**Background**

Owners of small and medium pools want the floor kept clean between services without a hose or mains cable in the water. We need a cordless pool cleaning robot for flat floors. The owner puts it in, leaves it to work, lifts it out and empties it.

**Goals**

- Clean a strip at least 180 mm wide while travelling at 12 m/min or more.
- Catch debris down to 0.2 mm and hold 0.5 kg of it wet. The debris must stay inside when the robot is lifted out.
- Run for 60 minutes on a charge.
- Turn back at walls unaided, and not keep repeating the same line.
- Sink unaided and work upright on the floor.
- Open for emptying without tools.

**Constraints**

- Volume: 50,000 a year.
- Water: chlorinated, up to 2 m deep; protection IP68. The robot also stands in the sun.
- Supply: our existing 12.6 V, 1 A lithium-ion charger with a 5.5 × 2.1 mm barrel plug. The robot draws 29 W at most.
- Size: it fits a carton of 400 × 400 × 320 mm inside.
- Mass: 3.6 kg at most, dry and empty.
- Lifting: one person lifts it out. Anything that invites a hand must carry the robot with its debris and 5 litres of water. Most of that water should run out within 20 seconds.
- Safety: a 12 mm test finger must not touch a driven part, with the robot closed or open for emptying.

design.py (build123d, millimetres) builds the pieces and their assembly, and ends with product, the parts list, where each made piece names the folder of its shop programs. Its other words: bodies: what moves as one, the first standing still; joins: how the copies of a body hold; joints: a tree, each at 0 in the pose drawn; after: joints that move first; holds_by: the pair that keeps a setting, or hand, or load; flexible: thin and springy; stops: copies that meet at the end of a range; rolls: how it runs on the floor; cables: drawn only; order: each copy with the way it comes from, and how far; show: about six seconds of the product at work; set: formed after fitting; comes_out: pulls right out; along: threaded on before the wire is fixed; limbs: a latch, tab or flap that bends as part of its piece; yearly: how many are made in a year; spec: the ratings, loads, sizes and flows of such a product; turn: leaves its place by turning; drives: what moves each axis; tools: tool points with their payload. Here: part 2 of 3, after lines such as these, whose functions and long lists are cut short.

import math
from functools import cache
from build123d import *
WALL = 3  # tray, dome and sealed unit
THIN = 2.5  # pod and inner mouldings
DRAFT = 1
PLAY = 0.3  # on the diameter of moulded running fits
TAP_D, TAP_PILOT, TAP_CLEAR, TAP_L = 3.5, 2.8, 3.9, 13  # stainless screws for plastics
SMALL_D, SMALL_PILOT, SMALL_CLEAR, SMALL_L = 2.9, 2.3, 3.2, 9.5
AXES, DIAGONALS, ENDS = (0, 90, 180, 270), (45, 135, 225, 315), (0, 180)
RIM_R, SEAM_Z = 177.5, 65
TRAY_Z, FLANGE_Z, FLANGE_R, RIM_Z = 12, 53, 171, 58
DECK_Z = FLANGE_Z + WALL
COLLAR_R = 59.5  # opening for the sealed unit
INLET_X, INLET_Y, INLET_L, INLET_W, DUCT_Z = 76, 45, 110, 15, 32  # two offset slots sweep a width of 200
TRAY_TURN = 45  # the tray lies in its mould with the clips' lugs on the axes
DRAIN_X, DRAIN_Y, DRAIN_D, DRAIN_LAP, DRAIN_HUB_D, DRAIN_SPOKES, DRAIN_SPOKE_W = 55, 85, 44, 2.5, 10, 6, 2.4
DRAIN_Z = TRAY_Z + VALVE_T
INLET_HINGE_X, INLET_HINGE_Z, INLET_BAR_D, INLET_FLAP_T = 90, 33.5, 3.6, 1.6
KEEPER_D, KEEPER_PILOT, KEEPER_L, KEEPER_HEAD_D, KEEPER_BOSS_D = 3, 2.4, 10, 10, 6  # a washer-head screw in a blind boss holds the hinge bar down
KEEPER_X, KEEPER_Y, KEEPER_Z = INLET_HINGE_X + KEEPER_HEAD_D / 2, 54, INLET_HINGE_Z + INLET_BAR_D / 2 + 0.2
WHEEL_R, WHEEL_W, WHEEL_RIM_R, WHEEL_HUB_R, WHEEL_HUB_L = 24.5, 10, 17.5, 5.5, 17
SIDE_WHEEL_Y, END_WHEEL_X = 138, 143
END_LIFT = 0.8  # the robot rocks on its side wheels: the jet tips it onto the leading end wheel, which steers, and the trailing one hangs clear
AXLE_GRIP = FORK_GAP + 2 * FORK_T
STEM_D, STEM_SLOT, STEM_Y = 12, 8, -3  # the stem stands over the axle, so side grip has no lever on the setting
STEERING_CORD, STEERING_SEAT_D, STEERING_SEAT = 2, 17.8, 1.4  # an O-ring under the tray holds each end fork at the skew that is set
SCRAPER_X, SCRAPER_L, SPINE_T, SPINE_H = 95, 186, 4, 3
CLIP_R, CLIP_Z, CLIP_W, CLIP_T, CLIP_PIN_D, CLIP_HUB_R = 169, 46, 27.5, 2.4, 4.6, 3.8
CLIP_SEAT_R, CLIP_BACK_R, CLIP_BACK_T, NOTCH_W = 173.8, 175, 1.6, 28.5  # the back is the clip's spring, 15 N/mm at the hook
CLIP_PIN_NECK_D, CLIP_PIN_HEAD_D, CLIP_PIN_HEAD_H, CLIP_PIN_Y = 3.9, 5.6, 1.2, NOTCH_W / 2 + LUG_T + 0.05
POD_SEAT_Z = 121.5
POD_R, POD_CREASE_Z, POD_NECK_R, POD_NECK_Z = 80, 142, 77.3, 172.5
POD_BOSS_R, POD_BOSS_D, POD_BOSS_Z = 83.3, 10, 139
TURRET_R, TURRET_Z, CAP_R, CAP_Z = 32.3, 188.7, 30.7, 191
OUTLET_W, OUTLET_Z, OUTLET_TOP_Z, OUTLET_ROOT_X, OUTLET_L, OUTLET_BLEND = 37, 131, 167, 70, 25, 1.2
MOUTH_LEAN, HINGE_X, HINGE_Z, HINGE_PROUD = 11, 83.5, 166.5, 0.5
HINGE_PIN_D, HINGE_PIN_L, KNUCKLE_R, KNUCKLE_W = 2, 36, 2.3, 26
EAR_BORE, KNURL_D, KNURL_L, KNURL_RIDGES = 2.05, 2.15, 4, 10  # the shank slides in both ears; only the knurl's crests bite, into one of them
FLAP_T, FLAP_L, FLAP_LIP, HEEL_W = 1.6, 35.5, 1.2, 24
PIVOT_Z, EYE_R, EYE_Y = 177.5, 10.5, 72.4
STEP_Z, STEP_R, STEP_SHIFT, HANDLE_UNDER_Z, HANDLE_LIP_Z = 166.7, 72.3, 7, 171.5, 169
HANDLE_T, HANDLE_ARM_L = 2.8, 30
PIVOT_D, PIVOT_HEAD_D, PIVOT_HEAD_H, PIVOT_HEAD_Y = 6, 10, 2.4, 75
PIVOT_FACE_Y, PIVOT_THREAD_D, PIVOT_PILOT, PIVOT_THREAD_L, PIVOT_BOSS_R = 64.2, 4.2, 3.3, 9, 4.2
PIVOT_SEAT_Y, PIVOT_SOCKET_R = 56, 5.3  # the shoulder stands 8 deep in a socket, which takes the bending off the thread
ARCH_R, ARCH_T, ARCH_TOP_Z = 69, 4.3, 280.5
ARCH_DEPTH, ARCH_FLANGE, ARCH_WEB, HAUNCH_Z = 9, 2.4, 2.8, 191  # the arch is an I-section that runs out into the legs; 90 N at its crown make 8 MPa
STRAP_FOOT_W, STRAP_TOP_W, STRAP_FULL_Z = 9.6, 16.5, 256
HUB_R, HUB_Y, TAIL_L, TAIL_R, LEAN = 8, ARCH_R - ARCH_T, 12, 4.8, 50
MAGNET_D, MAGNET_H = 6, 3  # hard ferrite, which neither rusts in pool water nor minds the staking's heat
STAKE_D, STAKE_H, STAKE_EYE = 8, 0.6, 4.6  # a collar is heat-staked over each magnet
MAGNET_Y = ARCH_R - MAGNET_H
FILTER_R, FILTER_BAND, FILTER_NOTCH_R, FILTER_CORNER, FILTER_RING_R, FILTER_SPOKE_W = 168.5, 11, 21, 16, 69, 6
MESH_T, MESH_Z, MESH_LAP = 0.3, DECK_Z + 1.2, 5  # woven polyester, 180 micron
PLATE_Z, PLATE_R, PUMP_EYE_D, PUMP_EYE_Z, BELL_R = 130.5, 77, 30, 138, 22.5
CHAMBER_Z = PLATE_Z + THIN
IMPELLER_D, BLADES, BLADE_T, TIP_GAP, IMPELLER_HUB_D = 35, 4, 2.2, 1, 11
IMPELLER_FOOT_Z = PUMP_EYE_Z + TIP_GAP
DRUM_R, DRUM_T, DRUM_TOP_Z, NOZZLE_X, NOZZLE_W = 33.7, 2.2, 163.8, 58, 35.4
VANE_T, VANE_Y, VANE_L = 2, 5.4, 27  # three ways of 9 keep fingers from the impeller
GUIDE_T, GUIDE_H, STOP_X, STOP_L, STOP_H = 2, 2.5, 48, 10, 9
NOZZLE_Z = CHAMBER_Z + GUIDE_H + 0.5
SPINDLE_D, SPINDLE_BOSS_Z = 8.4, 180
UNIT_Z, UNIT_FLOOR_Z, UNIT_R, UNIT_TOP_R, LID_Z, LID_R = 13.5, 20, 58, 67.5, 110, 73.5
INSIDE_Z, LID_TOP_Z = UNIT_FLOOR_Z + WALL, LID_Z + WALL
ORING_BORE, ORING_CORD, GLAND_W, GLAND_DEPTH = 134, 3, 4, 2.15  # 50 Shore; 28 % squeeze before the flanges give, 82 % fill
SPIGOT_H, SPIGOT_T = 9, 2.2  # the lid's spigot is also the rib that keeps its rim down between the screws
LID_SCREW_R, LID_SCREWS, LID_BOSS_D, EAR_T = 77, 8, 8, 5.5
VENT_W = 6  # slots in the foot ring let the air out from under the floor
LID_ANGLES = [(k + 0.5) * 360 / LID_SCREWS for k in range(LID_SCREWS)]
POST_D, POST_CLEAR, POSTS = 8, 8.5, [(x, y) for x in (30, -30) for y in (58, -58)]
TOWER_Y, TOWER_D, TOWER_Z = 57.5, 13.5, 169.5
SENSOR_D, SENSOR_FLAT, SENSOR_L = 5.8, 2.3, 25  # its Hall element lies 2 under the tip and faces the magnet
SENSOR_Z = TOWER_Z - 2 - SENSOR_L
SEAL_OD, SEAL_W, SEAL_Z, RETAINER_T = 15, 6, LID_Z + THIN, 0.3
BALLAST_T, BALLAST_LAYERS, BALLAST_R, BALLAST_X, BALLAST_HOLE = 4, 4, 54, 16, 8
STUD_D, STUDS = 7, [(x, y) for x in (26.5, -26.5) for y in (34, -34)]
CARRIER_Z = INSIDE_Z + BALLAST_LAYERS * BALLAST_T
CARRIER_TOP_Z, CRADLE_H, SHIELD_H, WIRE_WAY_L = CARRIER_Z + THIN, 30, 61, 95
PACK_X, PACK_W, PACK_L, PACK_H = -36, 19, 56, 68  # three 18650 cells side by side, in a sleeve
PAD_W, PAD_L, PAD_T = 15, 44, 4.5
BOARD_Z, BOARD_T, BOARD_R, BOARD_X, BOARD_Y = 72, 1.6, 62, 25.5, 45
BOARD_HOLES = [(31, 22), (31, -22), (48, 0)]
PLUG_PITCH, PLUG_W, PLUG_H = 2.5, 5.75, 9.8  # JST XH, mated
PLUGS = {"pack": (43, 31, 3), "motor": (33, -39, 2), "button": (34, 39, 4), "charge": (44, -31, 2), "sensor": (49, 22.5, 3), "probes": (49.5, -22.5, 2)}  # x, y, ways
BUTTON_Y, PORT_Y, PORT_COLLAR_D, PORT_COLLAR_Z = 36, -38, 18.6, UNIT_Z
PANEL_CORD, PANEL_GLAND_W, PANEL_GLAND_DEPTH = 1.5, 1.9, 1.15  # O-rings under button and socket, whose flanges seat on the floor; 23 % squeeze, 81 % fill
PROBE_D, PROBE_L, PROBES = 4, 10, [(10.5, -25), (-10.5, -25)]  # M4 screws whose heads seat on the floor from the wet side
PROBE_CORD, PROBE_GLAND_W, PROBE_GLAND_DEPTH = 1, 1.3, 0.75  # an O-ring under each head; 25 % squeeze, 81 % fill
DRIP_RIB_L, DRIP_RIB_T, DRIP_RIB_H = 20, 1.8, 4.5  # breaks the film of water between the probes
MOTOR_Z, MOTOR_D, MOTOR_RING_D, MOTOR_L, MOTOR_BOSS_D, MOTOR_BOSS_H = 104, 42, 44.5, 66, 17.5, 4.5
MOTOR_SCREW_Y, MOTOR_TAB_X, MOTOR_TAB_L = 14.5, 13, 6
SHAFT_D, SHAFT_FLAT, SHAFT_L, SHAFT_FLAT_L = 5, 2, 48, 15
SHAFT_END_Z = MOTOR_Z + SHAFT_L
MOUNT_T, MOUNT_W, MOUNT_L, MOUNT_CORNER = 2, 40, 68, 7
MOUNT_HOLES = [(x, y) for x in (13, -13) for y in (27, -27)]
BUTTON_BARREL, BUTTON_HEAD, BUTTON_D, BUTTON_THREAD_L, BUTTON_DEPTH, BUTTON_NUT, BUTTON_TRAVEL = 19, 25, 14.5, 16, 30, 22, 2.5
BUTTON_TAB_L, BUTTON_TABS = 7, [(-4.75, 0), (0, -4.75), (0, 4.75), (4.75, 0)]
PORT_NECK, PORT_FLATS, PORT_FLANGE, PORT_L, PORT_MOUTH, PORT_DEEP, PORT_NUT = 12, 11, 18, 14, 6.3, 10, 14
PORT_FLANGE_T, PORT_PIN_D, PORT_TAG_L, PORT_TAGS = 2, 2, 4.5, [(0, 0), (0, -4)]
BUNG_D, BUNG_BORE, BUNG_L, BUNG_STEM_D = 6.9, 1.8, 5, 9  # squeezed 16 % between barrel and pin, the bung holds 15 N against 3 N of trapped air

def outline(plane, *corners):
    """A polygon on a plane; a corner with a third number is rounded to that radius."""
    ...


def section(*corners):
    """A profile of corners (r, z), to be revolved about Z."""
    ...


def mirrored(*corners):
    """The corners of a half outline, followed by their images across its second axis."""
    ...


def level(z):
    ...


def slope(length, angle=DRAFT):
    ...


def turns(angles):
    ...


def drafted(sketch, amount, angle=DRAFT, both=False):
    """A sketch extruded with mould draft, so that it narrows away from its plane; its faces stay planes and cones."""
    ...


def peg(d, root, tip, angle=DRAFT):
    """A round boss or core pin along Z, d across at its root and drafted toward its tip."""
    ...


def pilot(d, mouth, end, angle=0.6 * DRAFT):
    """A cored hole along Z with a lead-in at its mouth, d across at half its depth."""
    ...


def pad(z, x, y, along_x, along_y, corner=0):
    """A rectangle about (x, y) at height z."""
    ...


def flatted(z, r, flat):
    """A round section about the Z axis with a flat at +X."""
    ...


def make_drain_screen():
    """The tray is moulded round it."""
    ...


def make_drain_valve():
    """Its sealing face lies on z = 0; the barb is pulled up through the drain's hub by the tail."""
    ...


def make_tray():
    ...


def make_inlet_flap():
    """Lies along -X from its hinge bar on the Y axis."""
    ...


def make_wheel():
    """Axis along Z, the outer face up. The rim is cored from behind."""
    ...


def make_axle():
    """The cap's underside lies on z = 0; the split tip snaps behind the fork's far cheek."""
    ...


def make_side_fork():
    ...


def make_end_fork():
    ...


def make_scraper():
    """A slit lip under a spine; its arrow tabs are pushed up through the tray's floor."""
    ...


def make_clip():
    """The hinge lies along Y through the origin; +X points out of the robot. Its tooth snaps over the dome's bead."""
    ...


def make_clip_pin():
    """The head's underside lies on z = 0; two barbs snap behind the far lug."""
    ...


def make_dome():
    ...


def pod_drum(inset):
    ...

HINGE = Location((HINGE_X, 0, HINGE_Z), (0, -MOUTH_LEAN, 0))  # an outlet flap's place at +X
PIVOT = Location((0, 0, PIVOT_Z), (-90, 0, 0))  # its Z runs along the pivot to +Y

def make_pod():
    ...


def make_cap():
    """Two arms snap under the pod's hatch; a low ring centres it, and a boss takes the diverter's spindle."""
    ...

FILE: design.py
def make_outlet_flap():
    """Hangs along -Z from its hinge on the Y axis; its outer face looks along +X."""
    half, top, proud = OUTLET_W / 2 - 0.2, -KNUCKLE_R - 0.4, FLAP_T + FLAP_LIP - HINGE_PROUD
    plate = mirrored((half, -FLAP_L, THIN), (half, top), (KNUCKLE_W / 2, top), (KNUCKLE_W / 2, 0))
    with BuildPart() as flap:
        extrude(outline(Plane.YZ.offset(-HINGE_PROUD), *plate), FLAP_T)
        extrude(outline(Plane.XZ, (0, -FLAP_L), (proud, -FLAP_L), (proud, 2.5 - FLAP_L), (0, 6 - FLAP_L)), half - THIN, both=True)
        with BuildSketch(Plane.XZ):
            Circle(KNUCKLE_R)
        extrude(amount=KNUCKLE_W / 2, both=True)
        extrude(outline(Plane.XZ, (0, 0), (1.8, 0), (1.2, KNUCKLE_R + 1), (0, KNUCKLE_R + 1)), HEEL_W / 2, both=True)  # heel: the opening stop
        with Locations(Rot(90, 0, 0), Rot(-90, 0, 0)):
            add(peg(HINGE_PIN_D + 1.5 * PLAY, KNUCKLE_W / 2, 0, 0.6 * DRAFT), mode=Mode.SUBTRACT)
    return flap.part


HANDLE_UNDERSIDE = [(-POD_R, HANDLE_LIP_Z - 0.5), (-64, HANDLE_UNDER_Z, 30), (-42, HANDLE_UNDER_Z, 100), (0, PIVOT_Z - EYE_R + 0.1)]


def handle_groove():
    """The half ring is cored from below, between its solid arms."""
    with BuildPart() as groove:
        add(pod_drum(HANDLE_T))
        add(drafted(pad(STEP_Z - 1, -POD_R - HANDLE_ARM_L, 0, 2 * POD_R, 3 * POD_R), CAP_Z - STEP_Z), mode=Mode.INTERSECT)
        with Locations((STEP_SHIFT, 0)):
            add(peg(2 * (STEP_R + 0.8 + HANDLE_T), CAP_Z, STEP_Z - 2), mode=Mode.SUBTRACT)
    return groove.part


def make_handle():
    """Drawn folded: a half ring flush in the pod's step, with an eye at each end."""
    with BuildPart() as eye:
        with Locations(PIVOT):
            add(peg(2 * EYE_R, POD_R, EYE_Y + 0.2, 0))
            add(peg(2 * EYE_R, EYE_Y + 0.2, EYE_Y, 88.5))
        add(peg(2 * POD_NECK_R + 0.8, STEP_Z, CAP_Z, 4 * DRAFT), mode=Mode.INTERSECT)
    with BuildPart() as bore:
        with Locations(PIVOT):
            add(pilot(PIVOT_D + PLAY, PIVOT_HEAD_Y - 0.2, EYE_Y - 1, 0))
            add(peg(PIVOT_HEAD_D + 1.2, POD_R, PIVOT_HEAD_Y - 0.2))
    with BuildPart() as handle:
        add(pod_drum(0))
        extrude(outline(Plane.XZ, *HANDLE_UNDERSIDE, (0, CAP_Z), (-POD_R, CAP_Z)), POD_R + 1, both=True, mode=Mode.INTERSECT)
        add(handle_groove(), mode=Mode.SUBTRACT)
        add(drafted(pad(HANDLE_UNDER_Z + 1, STEP_SHIFT - STEP_R - 2, 0, 1.8, 10), STEP_Z - HANDLE_UNDER_Z - 1))  # the foot rests on the step
        with Locations((STEP_SHIFT, 0)):
            add(peg(2 * STEP_R + 2, CAP_Z, STEP_Z - 1), mode=Mode.SUBTRACT)
        add([eye.part, eye.part.mirror(Plane.XZ)])
        add([bore.part, bore.part.mirror(Plane.XZ)], mode=Mode.SUBTRACT)
    return handle.part


def pendulum(collar_bore, collar_h):
    """The pendulum with a collar of that bore and height round each magnet's pocket."""
    top, inner, haunch = ARCH_TOP_Z - PIVOT_Z, ARCH_R - ARCH_DEPTH, HAUNCH_Z - PIVOT_Z
    spring, half = top - ARCH_R, STRAP_TOP_W / 2 + 1
    with BuildSketch(Plane.YZ) as band:
        with BuildLine():
            for r, foot in ((ARCH_R, [(ARCH_R, 0)]), (inner, [(HUB_Y, haunch), (HUB_Y, 0), (ARCH_R, 0)])):
                CenterArc((0, spring), r, 0, 180)
                for side in (1, -1):
                    Polyline(*[(side * y, z) for y, z in ((r, spring), *foot)])
        make_face()
    with BuildSketch(Plane.YZ.offset(half)) as groove:
        taper = slope(half - ARCH_WEB / 2)
        outside, inside, tip = ARCH_R - ARCH_FLANGE + taper, inner + ARCH_FLANGE - taper, spring - 2 * ARCH_T
        with BuildLine():
            for r in (outside, inside):
                CenterArc((0, spring), r, 0, 180)
            for side in (1, -1):
                Polyline(*[(side * y, z) for y, z in ((outside, spring), (outside, tip), (inside + 2, tip), (inside, spring))])
        make_face()
    with BuildPart() as arch:
        add(drafted(band.sketch, half, both=True))
        with Locations(*turns(ENDS)):
            add(drafted(groove.sketch, ARCH_WEB / 2 - half), mode=Mode.SUBTRACT)
    with BuildSketch(Plane.XZ) as cheek:
        Circle(HUB_R)
        with Locations((0, -TAIL_L)):
            Circle(TAIL_R)
        add(outline(Plane.XY, *mirrored((0.96 * HUB_R, -0.27 * HUB_R), (0.96 * TAIL_R, -TAIL_L - 0.27 * TAIL_R))))
    with BuildPart() as hub:
        add(drafted(outline(Plane.YZ, (HUB_Y, -top), (ARCH_R, -top), (ARCH_R, top), (HUB_Y, top)), HUB_R + 1, both=True))
        extrude(cheek.sketch, POD_R, both=True, mode=Mode.INTERSECT)
        with Locations(Rot(-90, 0, 0)):
            add(peg(PIVOT_D + 3.6, ARCH_R - 1, EYE_Y - 2 * PLAY, 0))
        with Locations(Location((0, 0, -TAIL_L), (-90, 0, 0))):
            add(peg(STAKE_D, ARCH_R - 1, ARCH_R + collar_h, 0))
    with BuildPart() as holes:
        with Locations(Rot(-90, 0, 0)):
            add(pilot(PIVOT_D + PLAY, EYE_Y - 2 * PLAY, HUB_Y - 1, 0))
        with Locations(Location((0, 0, -TAIL_L), (-90, 0, 0))):
            add(peg(MAGNET_D + 0.15, MAGNET_Y, ARCH_R, 0))
            add(peg(collar_bore, ARCH_R, ARCH_R + collar_h, 0))
    strap = mirrored((STRAP_FOOT_W / 2, 0), (STRAP_FOOT_W / 2 + 0.2, EYE_R), (STRAP_TOP_W / 2, STRAP_FULL_Z - PIVOT_Z, 300), (STRAP_TOP_W / 2, top + 1))
    with BuildPart() as vane:
        add(arch.part)
        extrude(outline(Plane.XZ, *strap), ARCH_R + 1, both=True, mode=Mode.INTERSECT)
        with Locations(*turns(ENDS)):
            add(hub.part)
            add(holes.part, mode=Mode.SUBTRACT)
    return vane.part


def make_pendulum():
    """A strap that floats upright about the Y axis; a magnet in each tail makes it fit either way round."""
    return pendulum(STAKE_EYE, STAKE_H)


# ---------------------------------------------------------------- filter


def filter_plan(z, inset):
    """A disc with a notch round each wheel's socket."""
    with BuildSketch(level(z)) as plan:
        Circle(FILTER_R - inset)
        with PolarLocations(END_WHEEL_X + FILTER_R / 2, len(AXES)):
            SlotCenterToCenter(FILTER_R, 2 * (FILTER_NOTCH_R + inset), mode=Mode.SUBTRACT)
        fillet([v for v in plan.vertices() if Vector(v).length > FILTER_R - inset - 0.1 and abs(v.Y) > 1], FILTER_CORNER - inset)
    return plan.sketch


def make_mesh():
    with BuildPart() as mesh:
        extrude(filter_plan(MESH_Z, FILTER_BAND - MESH_LAP), MESH_T)
        Cylinder(FILTER_RING_R - MESH_LAP, 2 * SEAM_Z, mode=Mode.SUBTRACT)
    return mesh.part


def make_filter_frame():
    """Moulded round the mesh. It lies on the tray's deck and collar; the dome's pockets and feet and the sealed unit's shoulder hold it down."""
    flat, mesh_top = DECK_Z + WALL, MESH_Z + MESH_T
    with BuildPart() as spokes:
        for angle in (0, 45, 90, 135):
            with Locations(Rot(0, 0, angle)):
                add(drafted(pad(mesh_top, 0, 0, 2 * FILTER_R, FILTER_SPOKE_W), flat - mesh_top))
                add(drafted(pad(mesh_top, 0, 0, 2 * FILTER_R, THIN - 0.3), SEAM_Z - 1 - mesh_top))
        extrude(filter_plan(DECK_Z, 1), SEAM_Z - DECK_Z, mode=Mode.INTERSECT)
        Cylinder(COLLAR_R + 1.5, 2 * SEAM_Z, mode=Mode.SUBTRACT)
    with BuildPart() as frame:
        loft([filter_plan(DECK_Z, 0), filter_plan(SEAM_Z, 0.2)], ruled=True)
        loft([filter_plan(flat, THIN), filter_plan(SEAM_Z, THIN - 0.2)], ruled=True, mode=Mode.SUBTRACT)
        extrude(filter_plan(DECK_Z, FILTER_BAND), WALL, mode=Mode.SUBTRACT)
        revolve(section((COLLAR_R + 0.6, DECK_Z), (FILTER_RING_R, DECK_Z), (FILTER_RING_R, flat), (COLLAR_R + 3, flat), (COLLAR_R + 2.8, SEAM_Z),
                        (COLLAR_R + 1, SEAM_Z), (COLLAR_R + 0.3, SEAM_Z - 1), (COLLAR_R + 0.1, mesh_top)), Axis.Z)
        add(spokes.part)
        add(make_mesh(), mode=Mode.SUBTRACT)
    return frame.part


# ---------------------------------------------------------------- pump


def make_chamber_plate():
    """The floor of the pod: a bell leads into the eye, a low ring guides the diverter and two ribs stop it."""
    eye, guide = PUMP_EYE_D / 2, DRUM_R + PLAY
    with BuildPart() as plate:
        revolve(section((eye, PUMP_EYE_Z), (eye + 3.5, PUMP_EYE_Z), (BELL_R + 0.5, CHAMBER_Z), (guide, CHAMBER_Z), (guide + 0.05, CHAMBER_Z + GUIDE_H - 0.5),
                        (guide + 0.6, CHAMBER_Z + GUIDE_H), (guide + GUIDE_T - 0.1, CHAMBER_Z + GUIDE_H), (guide + GUIDE_T, CHAMBER_Z), (PLATE_R - 0.2, CHAMBER_Z, 0.8),
                        (PLATE_R + 0.1, POD_SEAT_Z), (PLATE_R - THIN + 0.3, POD_SEAT_Z), (PLATE_R - THIN, PLATE_Z, 0.8), (BELL_R, PLATE_Z, 4), (eye + 0.1, PUMP_EYE_Z - 2, 2)), Axis.Z)
        for x in (STOP_X, -STOP_X):
            add(drafted(pad(CHAMBER_Z, x, (NOZZLE_W + THIN) / 2, STOP_L, THIN), STOP_H, 0.6 * DRAFT))
        with Locations(*POSTS):  # sleeves over the sealed unit's posts clamp the dome's ears
            add(peg(POST_D + 4.6, PLATE_Z, POD_SEAT_Z))
            add(peg(POST_D + 0.4, POD_SEAT_Z, PLATE_Z), mode=Mode.SUBTRACT)
            add(pilot(TAP_CLEAR, CHAMBER_Z, PLATE_Z), mode=Mode.SUBTRACT)
        with Locations((0, TOWER_Y)):
            add(pilot(TOWER_D, PLATE_Z, CHAMBER_Z), mode=Mode.SUBTRACT)
    return plate.part


def diverter_form(inset, reach):
    """The drum with its nozzle out to x = reach; with an inset, what lies that far inside its skin."""
    with BuildSketch(level(CHAMBER_Z)) as plan:
        Circle(DRUM_R - inset)
        with Locations((reach / 2, 0)):
            Rectangle(reach, NOZZLE_W - 2 * inset)
    return drafted(plan.sketch, DRUM_TOP_Z - inset - CHAMBER_Z, 0.7 * DRAFT)


def make_diverter():
    """An upturned cup round the impeller. Its nozzle takes the swirl out of the water, which turns it through -Y to one outlet or the other."""
    roof, tip = DRUM_TOP_Z - DRUM_T, TURRET_Z - 0.5
    with BuildPart() as underpass:  # the nozzle clears the guide ring
        add(peg(2 * PLATE_R, CHAMBER_Z, NOZZLE_Z, 0))
        add(peg(2 * DRUM_R + 0.1, CHAMBER_Z, NOZZLE_Z, 0), mode=Mode.SUBTRACT)
    with BuildPart() as diverter:
        add(diverter_form(0, NOZZLE_X))
        add(diverter_form(DRUM_T, NOZZLE_X + 2), mode=Mode.SUBTRACT)
        add(underpass.part, mode=Mode.SUBTRACT)
        for y in (VANE_Y, -VANE_Y):
            add(drafted(pad(roof, NOZZLE_X - 1 - VANE_L / 2, y, VANE_L, VANE_T), NOZZLE_Z - roof, 0.7 * DRAFT))
        add(peg(SPINDLE_D, DRUM_TOP_Z, tip, 0.6 * DRAFT))
        chamfer(diverter.edges().sort_by(Axis.Z)[-1], 1)
        add(peg(SPINDLE_D - 4, roof, tip - DRUM_T, 0.6 * DRAFT), mode=Mode.SUBTRACT)
    return diverter.part


def shaft_section(z, grown):
    return flatted(z, SHAFT_D / 2 + grown, SHAFT_FLAT + grown)


def make_impeller():
    """Straight blades hang from a back plate, so it pumps alike in both senses."""
    r, top = IMPELLER_D / 2, SHAFT_END_Z + THIN
    with BuildPart() as impeller:
        add(peg(IMPELLER_D, SHAFT_END_Z, top))
        add(peg(IMPELLER_HUB_D, SHAFT_END_Z, IMPELLER_FOOT_Z, 2 * DRAFT))
        with PolarLocations(r / 2 + 1.5, BLADES):
            add(drafted(pad(SHAFT_END_Z, 0, 0, r - 4, BLADE_T), IMPELLER_FOOT_Z - SHAFT_END_Z))
        add(drafted(shaft_section(IMPELLER_FOOT_Z, 0.17), SHAFT_END_Z - IMPELLER_FOOT_Z, 0.6 * DRAFT), mode=Mode.SUBTRACT)
        add(peg(SHAFT_D + 1.4, IMPELLER_FOOT_Z, IMPELLER_FOOT_Z + 0.6, 45), mode=Mode.SUBTRACT)
        add(pilot(3.4, top, SHAFT_END_Z), mode=Mode.SUBTRACT)
    return impeller.part


# ---------------------------------------------------------------- sealed unit


def make_housing():
    gland, rim = ORING_BORE / 2 - 0.2, LID_Z - GLAND_DEPTH - THIN
    with BuildSketch(level(LID_Z)) as ear:
        with Locations((LID_SCREW_R - 1.5, 0)):
            SlotCenterToCenter(3, LID_BOSS_D + 0.4)
    with BuildPart() as housing:
        revolve(section((0, UNIT_FLOOR_Z), (UNIT_R - WALL + 0.2, UNIT_FLOOR_Z), (UNIT_R - WALL + 0.4, UNIT_Z), (UNIT_R - 1, UNIT_Z), (UNIT_R - 0.1, UNIT_Z + 1.5), (UNIT_R + 0.8, SEAM_Z),
                        (UNIT_TOP_R - 0.7, SEAM_Z, 1.5), (UNIT_TOP_R, rim), (LID_R - 0.1, rim), (LID_R, LID_Z),
                        (UNIT_TOP_R - WALL + 0.4, LID_Z), (UNIT_TOP_R - WALL, LID_Z - 0.6), (UNIT_TOP_R - WALL - 0.7, SEAM_Z + WALL),
                        (UNIT_R - WALL + 0.9, SEAM_Z + WALL, 2), (UNIT_R - WALL + 0.1, INSIDE_Z, 0.8), (0, INSIDE_Z)), Axis.Z)
        with Locations(*turns(LID_ANGLES)):  # screwed from below, so that it comes off with pack and board while the rest stays together
            add(drafted(ear.sketch, -EAR_T))
        revolve(section((gland, LID_Z), (gland, LID_Z - GLAND_DEPTH), (gland + GLAND_W, LID_Z - GLAND_DEPTH), (gland + GLAND_W, LID_Z)), Axis.Z, mode=Mode.SUBTRACT)  # the O-ring's groove
        with PolarLocations(LID_SCREW_R, LID_SCREWS, start_angle=LID_ANGLES[0]):
            add(peg(TAP_CLEAR + 0.1, LID_Z, LID_Z - EAR_T), mode=Mode.SUBTRACT)
        with Locations(*turns(DIAGONALS)):
            add(drafted(pad(UNIT_Z, UNIT_R, 0, 4 * WALL, VENT_W), UNIT_FLOOR_Z - UNIT_Z, 3 * DRAFT), mode=Mode.SUBTRACT)
        with Locations(*STUDS):  # they locate the ballast and take the carrier's screws, which clamp it
            add(peg(STUD_D + 0.3, INSIDE_Z, CARRIER_Z - 0.6))
            add(pilot(TAP_PILOT, CARRIER_Z - 0.6, INSIDE_Z + 1), mode=Mode.SUBTRACT)
        with Locations(*PROBES):  # holes and glands for the water probes
            add(peg(PROBE_D + 0.2, UNIT_FLOOR_Z, INSIDE_Z), mode=Mode.SUBTRACT)
            add(peg(PROBE_D + 2 * PROBE_GLAND_W, UNIT_FLOOR_Z, UNIT_FLOOR_Z + PROBE_GLAND_DEPTH), mode=Mode.SUBTRACT)
        add(drafted(pad(UNIT_FLOOR_Z, 0, PORT_Y + (PORT_COLLAR_D + DRIP_RIB_L) / 2 + 1, DRIP_RIB_T, DRIP_RIB_L), -DRIP_RIB_H))
        with Locations((0, PORT_Y)):  # a collar guards the socket and its plug
            add(peg(PORT_COLLAR_D + 4.6, UNIT_FLOOR_Z, PORT_COLLAR_Z))
            add(peg(PORT_COLLAR_D + 0.1, PORT_COLLAR_Z, UNIT_FLOOR_Z), mode=Mode.SUBTRACT)
        for y, neck in ((BUTTON_Y, BUTTON_BARREL), (PORT_Y, PORT_NECK)):  # glands for their O-rings
            with Locations((0, y)):
                add(peg(neck + 2 * PANEL_GLAND_W, UNIT_FLOOR_Z, UNIT_FLOOR_Z + PANEL_GLAND_DEPTH), mode=Mode.SUBTRACT)
        with BuildSketch(level(UNIT_FLOOR_Z)):  # panel holes: 19 mm push button, M12 barrel socket with two flats
            with Locations((0, PORT_Y)):
                Circle(PORT_NECK / 2 + 0.1)
                Rectangle(PORT_NECK + 1, PORT_FLATS + 0.2, mode=Mode.INTERSECT)
            with Locations((0, BUTTON_Y)):
                Circle(BUTTON_BARREL / 2 + 0.1)
        extrude(amount=WALL, mode=Mode.SUBTRACT)
    return housing.part


def make_lid():
    seat, nose, spigot = MOTOR_Z + MOUNT_T, SEAL_Z + 2 * SEAL_W + 1.6, UNIT_TOP_R - WALL - 0.25
    foot, taper = LID_Z - SPIGOT_H, slope(SPIGOT_H)
    with BuildPart() as rib:  # eight of them carry the water's pressure and calm the swirl under the eye
        add(drafted(pad(LID_TOP_Z, LID_R / 2 + 3, 0, LID_R - 12, 2.2), nose - LID_TOP_Z))
        extrude(outline(Plane.XZ, (0, LID_TOP_Z), (LID_R, LID_TOP_Z), (LID_R, LID_TOP_Z + 1), (0, nose - 2.3)), WALL, both=True, mode=Mode.INTERSECT)
    with BuildPart() as lid:
        with BuildSketch(level(LID_Z)):
            Circle(LID_R)
            with PolarLocations(LID_SCREW_R - 2, LID_SCREWS, start_angle=LID_ANGLES[0]):
                SlotCenterToCenter(4, LID_BOSS_D + 1)
        extrude(amount=WALL)
        with PolarLocations(LID_SCREW_R, LID_SCREWS, start_angle=LID_ANGLES[0]):  # outside the O-ring
            add(peg(LID_BOSS_D, LID_TOP_Z, LID_Z - EAR_T + TAP_L + 0.5))
            add(pilot(TAP_PILOT, LID_Z, LID_Z - EAR_T + TAP_L + 0.5), mode=Mode.SUBTRACT)
        revolve(section((spigot - SPIGOT_T, LID_Z), (spigot, LID_Z), (spigot - taper, foot + 0.8), (spigot - taper - 0.7, foot), (spigot - SPIGOT_T + taper, foot)), Axis.Z)
        with Locations(*turns(AXES + DIAGONALS)):
            add(rib.part)
        add(peg(SEAL_OD + 2 * THIN + 0.5, LID_TOP_Z, nose))
        add(peg(MOTOR_BOSS_D + 3, LID_Z, seat + 0.3))
        add(pilot(MOTOR_BOSS_D + 0.15, seat + 0.3, LID_Z), mode=Mode.SUBTRACT)  # centres the motor on the seals
        add(pilot(SEAL_OD - 0.15, nose, SEAL_Z), mode=Mode.SUBTRACT)  # seat for two shaft seals 5 x 15 x 6
        add(pilot(SHAFT_D + 2, LID_Z, SEAL_Z), mode=Mode.SUBTRACT)
        with Locations(*MOUNT_HOLES):  # blind bosses: no screw passes the sealed wall
            add(peg(LID_BOSS_D, LID_Z, seat))
            add(peg(LID_BOSS_D, LID_TOP_Z, MOTOR_Z + TAP_L + WALL))
            add(pilot(TAP_PILOT, seat, MOTOR_Z + TAP_L + 0.7), mode=Mode.SUBTRACT)
        with Locations(*POSTS):
            add(peg(POST_D + 2.4, LID_TOP_Z, POD_SEAT_Z - WALL))
            add(peg(POST_D, POD_SEAT_Z - WALL, PLATE_Z))
            add(pilot(TAP_PILOT, PLATE_Z, LID_TOP_Z + 0.5), mode=Mode.SUBTRACT)
        with Locations((0, TOWER_Y)):  # a closed tower brings the Hall sensor up to the pendulum's magnet
            add(peg(TOWER_D, LID_TOP_Z, TOWER_Z, 1.5 * DRAFT))
            add(drafted(flatted(LID_Z, SENSOR_D / 2 + 0.95, SENSOR_FLAT + 0.95), SENSOR_Z + SENSOR_L - LID_Z, 0.9 * DRAFT), mode=Mode.SUBTRACT)
    return lid.part


def make_carrier():
    """Clamps the ballast, rings the pack that stands on it, shields it from the motor's warm air and holds the board on three posts."""
    with BuildSketch(level(CARRIER_TOP_Z)) as cradle:
        with Locations((PACK_X, 0)):
            SlotOverall(PACK_L + 2 * THIN + 1, PACK_W + 2 * THIN + 1, rotation=90)
    with BuildSketch(level(CARRIER_TOP_Z + SHIELD_H)) as room:
        with Locations((PACK_X, 0)):
            SlotOverall(PACK_L + 2, PACK_W + 2, rotation=90)
    with BuildPart() as walls:
        add(drafted(cradle.sketch, SHIELD_H, 0.6 * DRAFT))
        cut_back = mirrored((PACK_L, CARRIER_Z), (PACK_L, CARRIER_TOP_Z + CRADLE_H), (PACK_L / 2 - 5, CARRIER_TOP_Z + CRADLE_H), (PACK_L / 2 - 8, LID_Z))
        extrude(outline(Plane.YZ, *cut_back), UNIT_R, both=True, mode=Mode.INTERSECT)
        extrude(pad(CARRIER_TOP_Z + CRADLE_H, PACK_X - PACK_W / 2, 0, PACK_W, 2 * PACK_L), SHIELD_H, mode=Mode.SUBTRACT)
    with BuildPart() as carrier:
        with BuildSketch(level(CARRIER_Z)):
            Circle(UNIT_R - WALL - 0.2)
            Circle(MOTOR_RING_D / 2 + 1, mode=Mode.SUBTRACT)
            RectangleRounded(2 * BALLAST_X - 2, WIRE_WAY_L, 8, mode=Mode.SUBTRACT)
            with Locations(*STUDS):
                Circle(TAP_CLEAR / 2, mode=Mode.SUBTRACT)
        extrude(amount=THIN)
        add(walls.part)
        add(drafted(room.sketch, -SHIELD_H - THIN, 0.6 * DRAFT), mode=Mode.SUBTRACT)
        with Locations(*BOARD_HOLES):
            add(peg(8.5, CARRIER_TOP_Z, BOARD_Z, 1.8 * DRAFT))
            add(peg(4.6, CARRIER_Z, BOARD_Z - SMALL_L - 1, 1.8 * DRAFT), mode=Mode.SUBTRACT)
            add(pilot(SMALL_PILOT, BOARD_Z, BOARD_Z - SMALL_L + 1), mode=Mode.SUBTRACT)
    return carrier.part


def make_ballast():
    """One plate of the stack at +X. The sealed unit holds a litre of air; the steel trims the robot to 4 N under water."""
    with BuildPart() as plate:
        with BuildSketch() as plan:
            Circle(BALLAST_R)
            split(bisect_by=Plane.YZ.offset(BALLAST_X))
            Circle(MOTOR_RING_D / 2 + 1, mode=Mode.SUBTRACT)
            fillet(plan.vertices().group_by(Axis.X)[0], BALLAST_T)
            with Locations(*STUDS[:2]):
                Circle(BALLAST_HOLE / 2, mode=Mode.SUBTRACT)
        extrude(amount=BALLAST_T)
    return plate.part


def make_motor_mount():
    with BuildPart() as plate:
        with BuildSketch():
            RectangleRounded(MOUNT_W, MOUNT_L, MOUNT_CORNER)
            Circle(MOTOR_BOSS_D / 2 + 0.1, mode=Mode.SUBTRACT)
            with Locations((0, MOTOR_SCREW_Y), (0, -MOTOR_SCREW_Y)):
                Circle(4.5 / 2, mode=Mode.SUBTRACT)
            with Locations(*MOUNT_HOLES):
                Circle(TAP_CLEAR / 2, mode=Mode.SUBTRACT)
        extrude(amount=MOUNT_T)
    return plate.part


def make_pack_pad():
    """Foam; the lid squeezes it by a third onto the pack."""
    with BuildPart() as foam:
        extrude(pad(0, 0, 0, PAD_W, PAD_L, 3), PAD_T)
    return foam.part


def make_port_plug():
    """Its flange lies under z = 0, loose on the collar; the bung seals the socket's own barrel, so it traps little air."""
    r, bung, bore, face = PORT_COLLAR_D / 2, BUNG_D / 2, BUNG_BORE / 2, UNIT_FLOOR_Z - PORT_FLANGE_T - PORT_COLLAR_Z
    tip = face + BUNG_L
    with BuildPart() as plug:
        with BuildSketch():
            Circle(r + 2)
            SlotCenterPoint((0, r), (0, 2 * r + 1), 8)  # pull tab
        extrude(amount=-1.5)
        revolve(section((bore, 0), (BUNG_STEM_D / 2, 0), (BUNG_STEM_D / 2, face), (bung, face), (bung, tip - 1), (bung - 0.6, tip), (bore + 0.4, tip), (bore, tip - 0.6)), Axis.Z)
    return plug.part


def board_plan():
    with BuildSketch() as plan:
        Circle(BOARD_R)
        with Locations((BOARD_X + BOARD_R / 2, 0)):
            Rectangle(BOARD_R, 2 * BOARD_Y, mode=Mode.INTERSECT)
        with Locations(*BOARD_HOLES):
            Circle(SMALL_CLEAR / 2, mode=Mode.SUBTRACT)
    return plan.sketch


def make_board():
    with BuildPart() as board:
        extrude(board_plan(), BOARD_T)
    return board.part


# ---------------------------------------------------------------- bought parts


def cross_recess(top, across_arms):
    with BuildPart() as recess:
        with PolarLocations(0, 2, start_angle=20, angular_range=180):
            add(drafted(pad(top, 0, 0, across_arms, 0.22 * across_arms), -0.3 * across_arms, 10))
    return recess.part


def pan_screw(d, length, head_d, head_h, tip_d, tip_l):
    r, rim = d / 2, head_d / 2
    with BuildPart() as screw:
        revolve(section((0, -length), (tip_d / 2, -length), (r, tip_l - length), (r, 0), (rim, 0), (rim, head_h, 0.55 * head_h), (0, head_h)), Axis.Z)
        add(cross_recess(head_h, 0.55 * head_d), mode=Mode.SUBTRACT)
    return screw.part


def make_screw():
    return pan_screw(TAP_D, TAP_L, 6.6, 2.9, 0.7, 2.8)


def make_board_screw():
    return pan_screw(SMALL_D, SMALL_L, 5.5, 2.4, 0.6, 2.3)


def make_keeper_screw():
    with BuildPart() as screw:
        add(pan_screw(KEEPER_D, KEEPER_L, 5.5, 2.6, 0.6, 2.3))
        add(peg(KEEPER_HEAD_D, 0, 0.8, 0))
    return screw.part


def make_motor_screw():
    return pan_screw(4, 6, 8, 3.1, 3.1, 0.5)


def make_impeller_screw():
    return pan_screw(3, 8, 5.6, 2.4, 2.3, 0.4)


def make_pivot_screw():
    """Its shoulder bottoms in the pod's socket, so handle and pendulum stay free."""
    shoulder, r = PIVOT_SEAT_Y - PIVOT_HEAD_Y, PIVOT_THREAD_D / 2
    tip = shoulder - PIVOT_THREAD_L
    with BuildPart() as screw:
        revolve(section((0, tip), (r - 0.8, tip), (r, tip + 1.5), (r, shoulder), (PIVOT_D / 2, shoulder), (PIVOT_D / 2, 0), (PIVOT_HEAD_D / 2, 0),
                        (PIVOT_HEAD_D / 2, PIVOT_HEAD_H - 1), (PIVOT_HEAD_D / 2 - 2.2, PIVOT_HEAD_H, 4), (0, PIVOT_HEAD_H)), Axis.Z)
        add(cross_recess(PIVOT_HEAD_H, 4.6), mode=Mode.SUBTRACT)
    return screw.part


def rod(d, length, edge):
    with BuildPart() as pin:
        add(peg(d, 0, length, 0))
        chamfer(pin.edges().filter_by(GeomType.CIRCLE), edge)
    return pin.part


def ring(bore, outside, thick):
    with BuildPart() as washer:
        revolve(section((bore / 2, 0), (outside / 2, 0), (outside / 2, thick), (bore / 2, thick)), Axis.Z)
    return washer.part


def make_hinge_pin():
    """A straight knurl stands on the end at z = 0, which goes in last."""
    with BuildPart() as pin:
        add(rod(HINGE_PIN_D, HINGE_PIN_L, 0.2))
        with BuildSketch(level(0.3)):
            with PolarLocations(KNURL_D / 2 - 0.2, KNURL_RIDGES):
                RegularPolygon(0.2, 4)
        extrude(amount=KNURL_L)
    return pin.part


def make_probe():
    return pan_screw(PROBE_D, PROBE_L, 8, 3.1, 3.1, 0.5)


def make_magnet():
    return rod(MAGNET_D, MAGNET_H, 0.2)


def make_sensor():
    with BuildPart() as barrel:
        extrude(flatted(0, SENSOR_D / 2, SENSOR_FLAT), SENSOR_L)
        chamfer(barrel.edges().group_by(Axis.Z)[-1], 0.4)
    return barrel.part


def oring(bore, cord):
    with BuildPart() as torus:
        Torus((bore + cord) / 2, cord / 2)
    return torus.part

def make_retainer():
    """Its six teeth bite into the seat above the shaft seals."""
    with BuildPart() as retainer:
        add(ring(SEAL_OD - 6, SEAL_OD, RETAINER_T))
        with PolarLocations(SEAL_OD / 2, 6):
            Box(3, 1.5, 2, mode=Mode.SUBTRACT)
    return retainer.part


def make_shaft_seal():
    """The open side with the garter spring faces the water at +Z."""
    r, h, w = SHAFT_D / 2, (SEAL_OD - SHAFT_D) / 2, SEAL_W
    case = [(0.93, 0), (1, 0.1), (1, 0.9), (0.93, 1), (0.76, 1), (0.72, 0.95), (0.72, 0.28)]
    lip = [(0.3, 0.28), (0.25, 0.42), (0.3, 0.56), (0.3, 0.76), (0.36, 0.8), (0.36, 0.88), (0.3, 0.95), (0.23, 0.95), (0, 0.72), (0.2, 0.28), (0.22, 0)]
    with BuildPart() as seal:
        with BuildSketch(Plane.XZ):
            add(outline(Plane.XY, *[(r + a * h, b * w) for a, b in case], *[(r + a * w, b * w) for a, b in lip]))
            with Locations((r + 0.34 * w, 0.66 * w)):
                Circle(0.07 * w)
        revolve(axis=Axis.Z)
    return seal.part


def make_motor():
    """The face lies on z = 0, the can below it."""
    r, band, boss = MOTOR_D / 2, MOTOR_RING_D / 2, MOTOR_BOSS_D / 2
    with BuildPart() as motor:
        revolve(section((0, -MOTOR_L - 3), (boss - 1, -MOTOR_L - 3), (boss - 1, -MOTOR_L), (r, -MOTOR_L, 0.8), (r, -46), (band, -46), (band, -14), (r, -14), (r, 0, 1),
                        (boss, 0), (boss, MOTOR_BOSS_H, 0.5), (0, MOTOR_BOSS_H)), Axis.Z)
        add(peg(SHAFT_D + 0.04, MOTOR_BOSS_H, -MOTOR_L + 2, 0), mode=Mode.SUBTRACT)
        with Locations((MOTOR_TAB_X, 0, -MOTOR_L - MOTOR_TAB_L / 2), (-MOTOR_TAB_X, 0, -MOTOR_L - MOTOR_TAB_L / 2)):
            Box(0.5, 4, MOTOR_TAB_L)  # terminals
        with Locations((0, MOTOR_SCREW_Y), (0, -MOTOR_SCREW_Y)):
            add(peg(4, 0, -6, 0), mode=Mode.SUBTRACT)
        with Locations((r, 0, -7.5), (-r, 0, -7.5), (r, 0, -54), (-r, 0, -54)):
            Box(4, 13, 6, mode=Mode.SUBTRACT)  # cooling windows
    return motor.part


def make_motor_shaft():
    with BuildPart() as shaft:
        add(peg(SHAFT_D, -MOTOR_L + 2.1, SHAFT_L - SHAFT_FLAT_L, 0))
        extrude(shaft_section(SHAFT_L - SHAFT_FLAT_L, 0), SHAFT_FLAT_L)
        add(peg(3, SHAFT_L, SHAFT_L - 8, 0), mode=Mode.SUBTRACT)
    return shaft.part


def make_pack():
    with BuildPart() as pack:
        with BuildSketch():
            SlotOverall(PACK_L, PACK_W, rotation=90)
        extrude(amount=PACK_H)
        chamfer(pack.edges().filter_by(Plane.XY), 0.8)
    return pack.part


def wire_plug(ways):
    """A keyed plug in its header, standing on z = 0."""
    length = (ways + 1) * PLUG_PITCH - 0.1
    with BuildPart() as plug:
        extrude(pad(0, 0, 0, length, PLUG_W), 7)
        extrude(pad(7, 0, 0, length - 1.6, PLUG_W - 1.6), PLUG_H - 7)
        with Locations((0, PLUG_W / 2, 5)):
            Box(length - 4, 1.6, 4, mode=Mode.SUBTRACT)  # keyway
    return plug.part


def make_button():
    """The head's underside lies on z = 0, the barrel below it."""
    r, head = BUTTON_BARREL / 2, BUTTON_HEAD / 2
    with BuildPart() as body:
        revolve(section((0, -BUTTON_DEPTH), (r - 1, -BUTTON_DEPTH), (r - 1, -BUTTON_THREAD_L), (r, -BUTTON_THREAD_L), (r, 0), (head, 0), (head, 1.2), (head - 0.8, 2),
                        (BUTTON_D / 2 + 1.2, 2), (BUTTON_D / 2 + 1.2, 1.75), (BUTTON_D / 2 + 0.1, 1.75), (BUTTON_D / 2 + 0.1, -0.6 - BUTTON_TRAVEL), (0, -0.6 - BUTTON_TRAVEL)), Axis.Z)
        with Locations(*[(x, y, -BUTTON_DEPTH - BUTTON_TAB_L / 2) for x, y in BUTTON_TABS]):
            Box(0.5, 2.8, BUTTON_TAB_L)
    return body.part


def make_button_key():
    with BuildPart() as key:
        revolve(section((0, -0.5), (BUTTON_D / 2, -0.5), (BUTTON_D / 2, 2.3, 0.25), (0, 2.3)), Axis.Z)
    return key.part


def panel_nut(thread, flats, thick):
    with BuildPart() as nut:
        with BuildSketch():
            RegularPolygon(flats / 2, 6, major_radius=False)
            Circle(thread / 2 + 0.02, mode=Mode.SUBTRACT)
        extrude(amount=thick)
    return nut.part


def make_port():
    """The flange's underside lies on z = 0, the neck below it."""
    with BuildPart() as port:
        add(peg(PORT_NECK, 0, -PORT_L, 0))
        Box(PORT_NECK, PORT_FLATS, 2 * PORT_L, mode=Mode.INTERSECT)
        add(peg(PORT_FLANGE, 0, PORT_FLANGE_T, 0))
        add(peg(PORT_MOUTH, PORT_FLANGE_T, PORT_FLANGE_T - PORT_DEEP, 0), mode=Mode.SUBTRACT)
        add(peg(PORT_PIN_D, PORT_FLANGE_T - PORT_DEEP, PORT_FLANGE_T - 1, 0))  # centre pin
        with Locations(*[(x, y, -PORT_L - PORT_TAG_L / 2) for x, y in PORT_TAGS]):
            Box(2.2, 0.4, PORT_TAG_L)
    return port.part


# ---------------------------------------------------------------- places

DOWN = Rot(180, 0, 0)
BOARD_TOP_Z, PACK_TOP_Z, PANEL_SEAL_Z = BOARD_Z + BOARD_T, CARRIER_Z + PACK_H, UNIT_FLOOR_Z + PANEL_GLAND_DEPTH / 2
SIDE_FORKS = [turn * Pos(0, -SIDE_WHEEL_Y, WHEEL_R) for turn in turns(ENDS)]
END_FORKS = [turn * Pos(END_WHEEL_X, 0, WHEEL_R + END_LIFT) for turn in turns(ENDS)]
WHEELS = [fork * Rot(90, 0, 0) for fork in SIDE_FORKS + END_FORKS]
CLIPS = [turn * Pos(CLIP_R, 0, CLIP_Z) for turn in turns(DIAGONALS)]
OUTLET_FLAPS = [turn * HINGE for turn in turns(ENDS)]
INLET_FLAPS = [turn * Pos(INLET_HINGE_X, -INLET_Y, INLET_HINGE_Z) for turn in turns(ENDS)]
DRAINS = [turn * Pos(DRAIN_X, DRAIN_Y) for turn in turns(ENDS)]
BUTTON, PORT = Pos(0, BUTTON_Y, UNIT_FLOOR_Z) * DOWN, Pos(0, PORT_Y, UNIT_FLOOR_Z) * DOWN


def plug_places(ways):
    return [Pos(x, y, BOARD_TOP_Z) for x, y, count in PLUGS.values() if count == ways]


if __name__ == "__main__":
    screw, ballast, wheel, axle, clip = make_screw(), make_ballast(), make_wheel(), make_axle(), make_clip()
    side_fork, end_fork, inlet_flap, outlet_flap = make_side_fork(), make_end_fork(), make_inlet_flap(), make_outlet_flap()
    hinge_pin, pivot_screw, magnet, shaft_seal, probe = make_hinge_pin(), make_pivot_screw(), make_magnet(), make_shaft_seal(), make_probe()
    clip_pin, motor_screw, board_screw, two_way_plug = make_clip_pin(), make_motor_screw(), make_board_screw(), wire_plug(2)
    drain_screen, drain_valve, keeper_screw, steering_ring = make_drain_screen(), make_drain_valve(), make_keeper_screw(), oring(STEM_D, STEERING_CORD)
    probe_seal, probe_nut = oring(PROBE_D, PROBE_CORD), panel_nut(PROBE_D, 7, 3.2)
    assembly = Compound(children=[
        Rot(0, 0, TRAY_TURN) * make_tray(),  # Tray-1
        Pos(SCRAPER_X, 0, 0) * make_scraper(),  # Scraper-1
        *[place * inlet_flap for place in INLET_FLAPS],  # Inlet flap
        *[turn * Pos(KEEPER_X, -KEEPER_Y, KEEPER_Z) * keeper_screw for turn in turns(ENDS)],  # Keeper screw
        *[place * drain_screen for place in DRAINS],  # Drain screen
        *[place * Pos(0, 0, DRAIN_Z) * drain_valve for place in DRAINS],  # Drain valve
        *[place * clip for place in CLIPS],  # Clip
        *[place * Pos(0, CLIP_PIN_Y, 0) * Rot(-90, 0, 90) * clip_pin for place in CLIPS],  # Clip pin
        *[place * side_fork for place in SIDE_FORKS],  # Side fork
        *[place * end_fork for place in END_FORKS],  # End fork
        *[turn * Pos(END_WHEEL_X, STEM_Y, FLANGE_Z + STEERING_SEAT / 2) * steering_ring for turn in turns(ENDS)],  # Steering ring
        *[place * wheel for place in WHEELS],  # Wheel
        *[place * Pos(0, 0, AXLE_GRIP / 2) * axle for place in WHEELS[:2]],  # Side axle
        *[place * Pos(0, 0, AXLE_GRIP / 2) * axle for place in WHEELS[2:]],  # End axle
        Location() * make_filter_frame(),  # Filter frame-1
        Location() * make_mesh(),  # Mesh-1
        Location() * make_dome(),  # Dome-1
        Location() * make_pod(),  # Pod-1
        Location() * make_cap(),  # Cap-1
        *[turn * Pos(POD_BOSS_R, 0, POD_SEAT_Z - WALL) * DOWN * screw for turn in turns(AXES)],  # Pod screw
        *[place * outlet_flap for place in OUTLET_FLAPS],  # Outlet flap
        *[place * Pos(0, HINGE_PIN_L / 2, 0) * Rot(90, 0, 0) * hinge_pin for place in OUTLET_FLAPS],  # Hinge pin
        Location() * make_handle(),  # Handle-1
        Pos(0, 0, PIVOT_Z) * make_pendulum(),  # Pendulum-1
        *[turn * PIVOT * Pos(0, TAIL_L, MAGNET_Y) * magnet for turn in turns(ENDS)],  # Magnet
        *[turn * PIVOT * Pos(0, 0, PIVOT_HEAD_Y) * pivot_screw for turn in turns(ENDS)],  # Pivot screw
        Location() * make_chamber_plate(),  # Chamber plate-1
        Location() * make_diverter(),  # Diverter-1
        *[Pos(x, y, CHAMBER_Z) * screw for x, y in POSTS],  # Chamber screw
        Location() * make_impeller(),  # Impeller-1
        Pos(0, 0, SHAFT_END_Z + THIN) * make_impeller_screw(),  # Impeller screw-1
        Location() * make_lid(),  # Lid-1
        *[turn * Pos(LID_SCREW_R, 0, LID_Z - EAR_T) * DOWN * screw for turn in turns(LID_ANGLES)],  # Lid screw
        Pos(0, 0, LID_Z - GLAND_DEPTH + ORING_CORD / 2) * oring(ORING_BORE, ORING_CORD),  # Lid seal-1
        *[Pos(0, 0, SEAL_Z + k * SEAL_W) * shaft_seal for k in range(2)],  # Shaft seal
        Pos(0, 0, SEAL_Z + 2 * SEAL_W) * make_retainer(),  # Seal retainer-1
        Pos(0, TOWER_Y, SENSOR_Z) * make_sensor(),  # Hall sensor-1
        Pos(0, 0, MOTOR_Z) * make_motor(),  # Motor-1
        Pos(0, 0, MOTOR_Z) * make_motor_shaft(),  # Motor shaft-1
        Pos(0, 0, MOTOR_Z) * make_motor_mount(),  # Motor mount-1
        *[Pos(0, y, MOTOR_Z + MOUNT_T) * motor_screw for y in (MOTOR_SCREW_Y, -MOTOR_SCREW_Y)],  # Motor screw
        *[Pos(x, y, MOTOR_Z) * DOWN * screw for x, y in MOUNT_HOLES],  # Mount screw
        Location() * make_housing(),  # Housing-1
        *[turn * Pos(0, 0, INSIDE_Z + k * BALLAST_T) * ballast for k in range(BALLAST_LAYERS) for turn in turns(ENDS)],  # Ballast plate
        Location() * make_carrier(),  # Carrier-1
        *[Pos(x, y, CARRIER_TOP_Z) * screw for x, y in STUDS],  # Carrier screw
        Pos(PACK_X, 0, CARRIER_Z) * make_pack(),  # Battery pack-1
        Pos(PACK_X, 0, PACK_TOP_Z) * make_pack_pad(),  # Pack pad-1
        Pos(0, 0, BOARD_Z) * make_board(),  # Control board-1
        *[Pos(x, y, BOARD_TOP_Z) * board_screw for x, y in BOARD_HOLES],  # Board screw
        *[place * two_way_plug for place in plug_places(2)],  # Two-way plug
        plug_places(3)[0] * wire_plug(3),  # Pack plug-1
        plug_places(3)[1] * wire_plug(3),  # Sensor plug-1
        plug_places(4)[0] * wire_plug(4),  # Button plug-1
        BUTTON * make_button(),  # Push button-1
        BUTTON * make_button_key(),  # Button key-1
        Pos(0, BUTTON_Y, PANEL_SEAL_Z) * oring(BUTTON_BARREL, PANEL_CORD),  # Button seal-1
        Pos(0, BUTTON_Y, INSIDE_Z) * panel_nut(BUTTON_BARREL, BUTTON_NUT, 3),  # Button nut-1
        PORT * make_port(),  # Charge socket-1
        Pos(0, PORT_Y, PANEL_SEAL_Z) * oring(PORT_NECK, PANEL_CORD),  # Socket seal-1
        Pos(0, PORT_Y, INSIDE_Z) * panel_nut(PORT_NECK, PORT_NUT, 4.3),  # Socket nut-1
        Pos(0, PORT_Y, PORT_COLLAR_Z) * make_port_plug(),  # Port plug-1
        *[Pos(x, y, UNIT_FLOOR_Z) * DOWN * probe for x, y in PROBES],  # Water probe
        *[Pos(x, y, UNIT_FLOOR_Z + PROBE_GLAND_DEPTH / 2) * probe_seal for x, y in PROBES],  # Probe seal
        *[Pos(x, y, INSIDE_Z) * probe_nut for x, y in PROBES],  # Probe nut
    ])


# ---------------------------------------------------------------- product

X, Y, UP, LOW = (1, 0, 0), (0, 1, 0), (0, 0, 1), (0, 0, -1)
WHITE, BLUE, ORANGE, BLACK, GREY = "white plastic", "#4f97f7 plastic", "#f28f16 plastic", "black plastic", "grey plastic"
MOTOR = "brushed DC motor 775, 12 V, 29 W, 2600 rpm at 0.068 N m, built-in fan, stainless shaft 5 x 48 with flat"
PUSH_BUTTON = "panel push button 19 mm, latching, flush, 5 A, lit 12 V, head 25, IP68"
CHARGE_SOCKET = "DC barrel socket, panel 5.5 x 2.1, M12, flange 18, 24 V 2 A, potted"
WHEEL_NAMES = ["near wheel", "far wheel", "front wheel", "rear wheel"]
CLIP_OPEN, HOOK_BEND, FLAP_OPEN, INLET_OPEN, HANDLE_OPEN, REVERSED = 194, 11, 68, 66, 118, -180
FLOODED_N = 90  # the robot with five litres of water and its debris, as it leaves the pool
HOOK_X, HOOK_Z = CLIP_BACK_R - CLIP_R + CLIP_BACK_T / 2, 12  # where a clip's back bends


def made(folder, material, finish):
    return {"folder": folder, "material": material, "finish": finish}


def stainless(name):
    return {"bought": name, "material": "stainless steel 316", "finish": "stainless steel"}


def thread(male, d, pitch, start, end):
    return {"male": male, "d": d, "pitch": pitch, "from": start, "to": end}


def copies(name, count):
    return [f"{name}-{k + 1}" for k in range(count)]


def way(place, direction):
    """A direction of a placed piece, in the product's frame."""
    return (place * Pos(direction)).position - place.position


def put(names, side=None, travel=0):
    step = {"put": [names] if isinstance(names, str) else names}
    return {**step, "from": side, "travel": travel} if side else step


def hinge(name, on, place, axis, **more):
    return {"name": name, "type": "hinge", "on": on, "moves": name, "at": place.position, "axis": way(place, axis), **more}


def lead(d, colour, plug, pin, *route):
    """A wire from its terminal along a route of (point, direction) to one way of a plug on the board."""
    x, y, ways = PLUGS[plug]
    end = (x + (pin - (ways + 1) / 2) * PLUG_PITCH, y, BOARD_TOP_Z + PLUG_H)
    return {"d": d, "finish": f"{colour} plastic", "through": [["upper half", *point] for point in (*route, (end, LOW))]}


def risen(plug, pin, x, y, z, top):
    """A route straight up from a terminal, and in an arch over to its plug."""
    px, py, ways = PLUGS[plug]
    px += (pin - (ways + 1) / 2) * PLUG_PITCH
    over = Vector(px - x, py - y).normalized()
    return ((x, y, z), UP), ((x, y, BOARD_TOP_Z + PLUG_H), UP), (((x + px) / 2, (y + py) / 2, top), over)


# Rails. Pack: 3 x 18650, 11.1 V (12.6 V full), 3.4 Ah, with protection board and thermistor; 3 leads to J1, then a 4 A fuse.
# Motor rail: the fused pack through the latching button (4 leads to J3: contact and lamp), which cuts the drive; 2.4 A; the controller gives the motor 11 V at most, eases that down while it draws over 2.4 A, and stops the pump at 2.9 A on the shunt.
# Logic: 5 V, 20 mA, by U2 from the motor rail (D1) or the charger (D2), so the controller is awake on charge.
# Charge: 12.6 V, 1 A, from the socket (2 leads to J4) through the switch Q8, Q9 and the fuse. It is open unless the controller shuts it: button off, pack at 0 to 45 C, 6 hours at most.
# Pump motor: H-bridge Q2 to Q5 (4 A), 2 leads to J2; it stops with the pack at 60 C. No lead leaves the sealed unit.
# Hall sensor: 3 leads to J5, read by the ADC; 4.7 mT with the pendulum upright, less at depth, where the tower leans away; 0.5 on its stop; switched at 1.7 and 1.4.
# Water probes: 2 leads to J6, pulsed and read by the ADC; under 15 kOhm is water, and a wet film has 30 or more.
POWER_D, SIGNAL_D, RISER_Y = 1.6, 1.1, -27
TAB_Z = MOTOR_Z - MOTOR_L - MOTOR_TAB_L + 1.5
cables = [
    *[lead(d, colour, "pack", pin, ((PACK_X + dx, PACK_L / 2 - 0.3 * abs(dx) / 2.5, PACK_TOP_Z - 10), Y), ((0, 49 - dx, PACK_TOP_Z - 10), X),
           ((28, 45 - dx, PACK_TOP_Z - 9), (0.85, -0.5, 0)))
      for pin, d, colour, dx in ((1, POWER_D, "red", 2.5), (2, SIGNAL_D, "white", 0), (3, POWER_D, "black", -2.5))],
    *[lead(POWER_D, colour, "motor", pin, ((side * MOTOR_TAB_X, -2, TAB_Z), (0, -1, 0)), ((side * 4, -18, TAB_Z - 1), (0, -1, 0)),
           *risen("motor", pin, side * 4, RISER_Y, TAB_Z + 9, top))
      for pin, colour, side, top in ((1, "red", 1, 94), (2, "black", -1, 98))],
    *[lead(d, colour, "button", pin, *risen("button", pin, x, BUTTON_Y - y, UNIT_FLOOR_Z + BUTTON_DEPTH + BUTTON_TAB_L, top))
      for pin, d, colour, (x, y), top in zip((4, 3, 2, 1), (SIGNAL_D, SIGNAL_D, POWER_D, POWER_D), ("blue", "yellow", "red", "red"), BUTTON_TABS, (99, 96, 96, 93))],
    *[lead(POWER_D, colour, "charge", pin, *risen("charge", pin, x, PORT_Y - y, UNIT_FLOOR_Z + PORT_L + PORT_TAG_L, top))
      for pin, colour, (x, y), top in zip((1, 2), ("red", "black"), PORT_TAGS, (100, 102))],
    *[lead(SIGNAL_D, colour, "sensor", pin, ((dx, TOWER_Y, SENSOR_Z), LOW), ((dx, TOWER_Y, LID_Z - 1), LOW), ((-12, TOWER_Y - 2, 102 + dx), (-1, -0.3, 0)),
           ((-38, 42, 102 + dx), (0, -1, 0)), ((-28, 36, 102 + dx), (1, 0.2, 0)), ((0, 43, 103 + dx), X), ((42, 36, 102 + dx), (0.5, -0.85, 0)))  # with slack to lift the lid
      for pin, colour, dx in ((1, "red", 1.2), (2, "green", 0), (3, "black", -1.2))],
    *[lead(SIGNAL_D, "grey", "probes", pin, *risen("probes", pin, x, y, UNIT_FLOOR_Z + PROBE_L, top)) for pin, (x, y), top in zip((1, 2), PROBES, (97, 100))],
]

UPPER_HALF = [
    "Dome-1", "Pod-1", "Cap-1", "Chamber plate-1", "Lid-1", "Lid seal-1", "Seal retainer-1", "Hall sensor-1", "Motor-1", "Motor mount-1", "Housing-1", "Carrier-1", "Battery pack-1", "Pack pad-1",
    "Control board-1", "Pack plug-1", "Sensor plug-1", "Button plug-1", "Push button-1", "Button seal-1", "Button nut-1", "Charge socket-1", "Socket seal-1", "Socket nut-1",
    *copies("Pod screw", 4), *copies("Hinge pin", 2), *copies("Pivot screw", 2), *copies("Chamber screw", 4), *copies("Lid screw", LID_SCREWS), *copies("Shaft seal", 2),
    *copies("Motor screw", 2), *copies("Mount screw", 4), *copies("Ballast plate", 2 * BALLAST_LAYERS), *copies("Carrier screw", 4), *copies("Board screw", 3),
    *copies("Two-way plug", 3), *copies("Water probe", 2), *copies("Probe seal", 2), *copies("Probe nut", 2),
]
BOARD_PLUGS = ["Pack plug-1", "Sensor plug-1", "Button plug-1", *copies("Two-way plug", 3)]
FORKS, AXLES = copies("Side fork", 2) + copies("End fork", 2), copies("Side axle", 2) + copies("End axle", 2)

product = {
    "name": "Cordless pool cleaning robot",
    "yearly": 50000,
    "pieces": {
        "Tray": made("tray", "ASA", WHITE),
        "Dome": made("dome", "ASA", BLUE),
        "Pod": made("pod", "ASA", ORANGE),
        "Cap": made("cap", "ASA", ORANGE),
        "Handle": made("handle", "PP-GF30", ORANGE),
        "Pendulum": {**made("pendulum", "PP", ORANGE), "set": True},
        "Outlet flap": made("outlet_flap", "ASA", ORANGE),
        "Inlet flap": made("inlet_flap", "ABS", WHITE),
        "Clip": {**made("clip", "acetal (POM)", ORANGE), "flexible": True},
        "Clip pin": made("clip_pin", "acetal (POM)", ORANGE),
        "Side fork": made("side_fork", "acetal (POM)", BLACK),
        "End fork": made("end_fork", "acetal (POM)", BLACK),
        "Wheel": made("wheel", "PP", BLACK),
        "Side axle": made("axle", "acetal (POM)", ORANGE),
        "End axle": made("axle", "acetal (POM)", BLACK),
        "Scraper": made("scraper", "TPE", "black rubber"),
        "Filter frame": made("filter_frame", "PP", WHITE),
        "Mesh": made("mesh", "fabric", "light grey fabric"),
        "Drain screen": made("drain_screen", "fabric", "light grey fabric"),
        "Drain valve": made("drain_valve", "silicone", "white rubber"),
        "Chamber plate": made("chamber_plate", "ABS", GREY),
        "Diverter": made("diverter", "acetal (POM)", BLACK),
        "Impeller": made("impeller", "PP-GF30", BLACK),
        "Lid": made("lid", "ABS", GREY),
        "Housing": made("housing", "ABS", GREY),
        "Carrier": made("carrier", "ABS", BLACK),
        "Port plug": made("port_plug", "silicone", "black rubber"),
        "Pack pad": made("pack_pad", "foam", "black foam"),
        "Ballast plate": made("ballast_plate", "mild steel S235", "zinc steel"),
        "Motor mount": made("motor_mount", "galvanised steel DX51D", "zinc steel"),
        "Control board": made("control_board", "FR4", "green plastic"),
        **{name: stainless("TAPPING 3.5x13") for name in ("Pod screw", "Chamber screw", "Lid screw", "Mount screw", "Carrier screw")},
        "Board screw": stainless("TAPPING 2.9x9.5"),
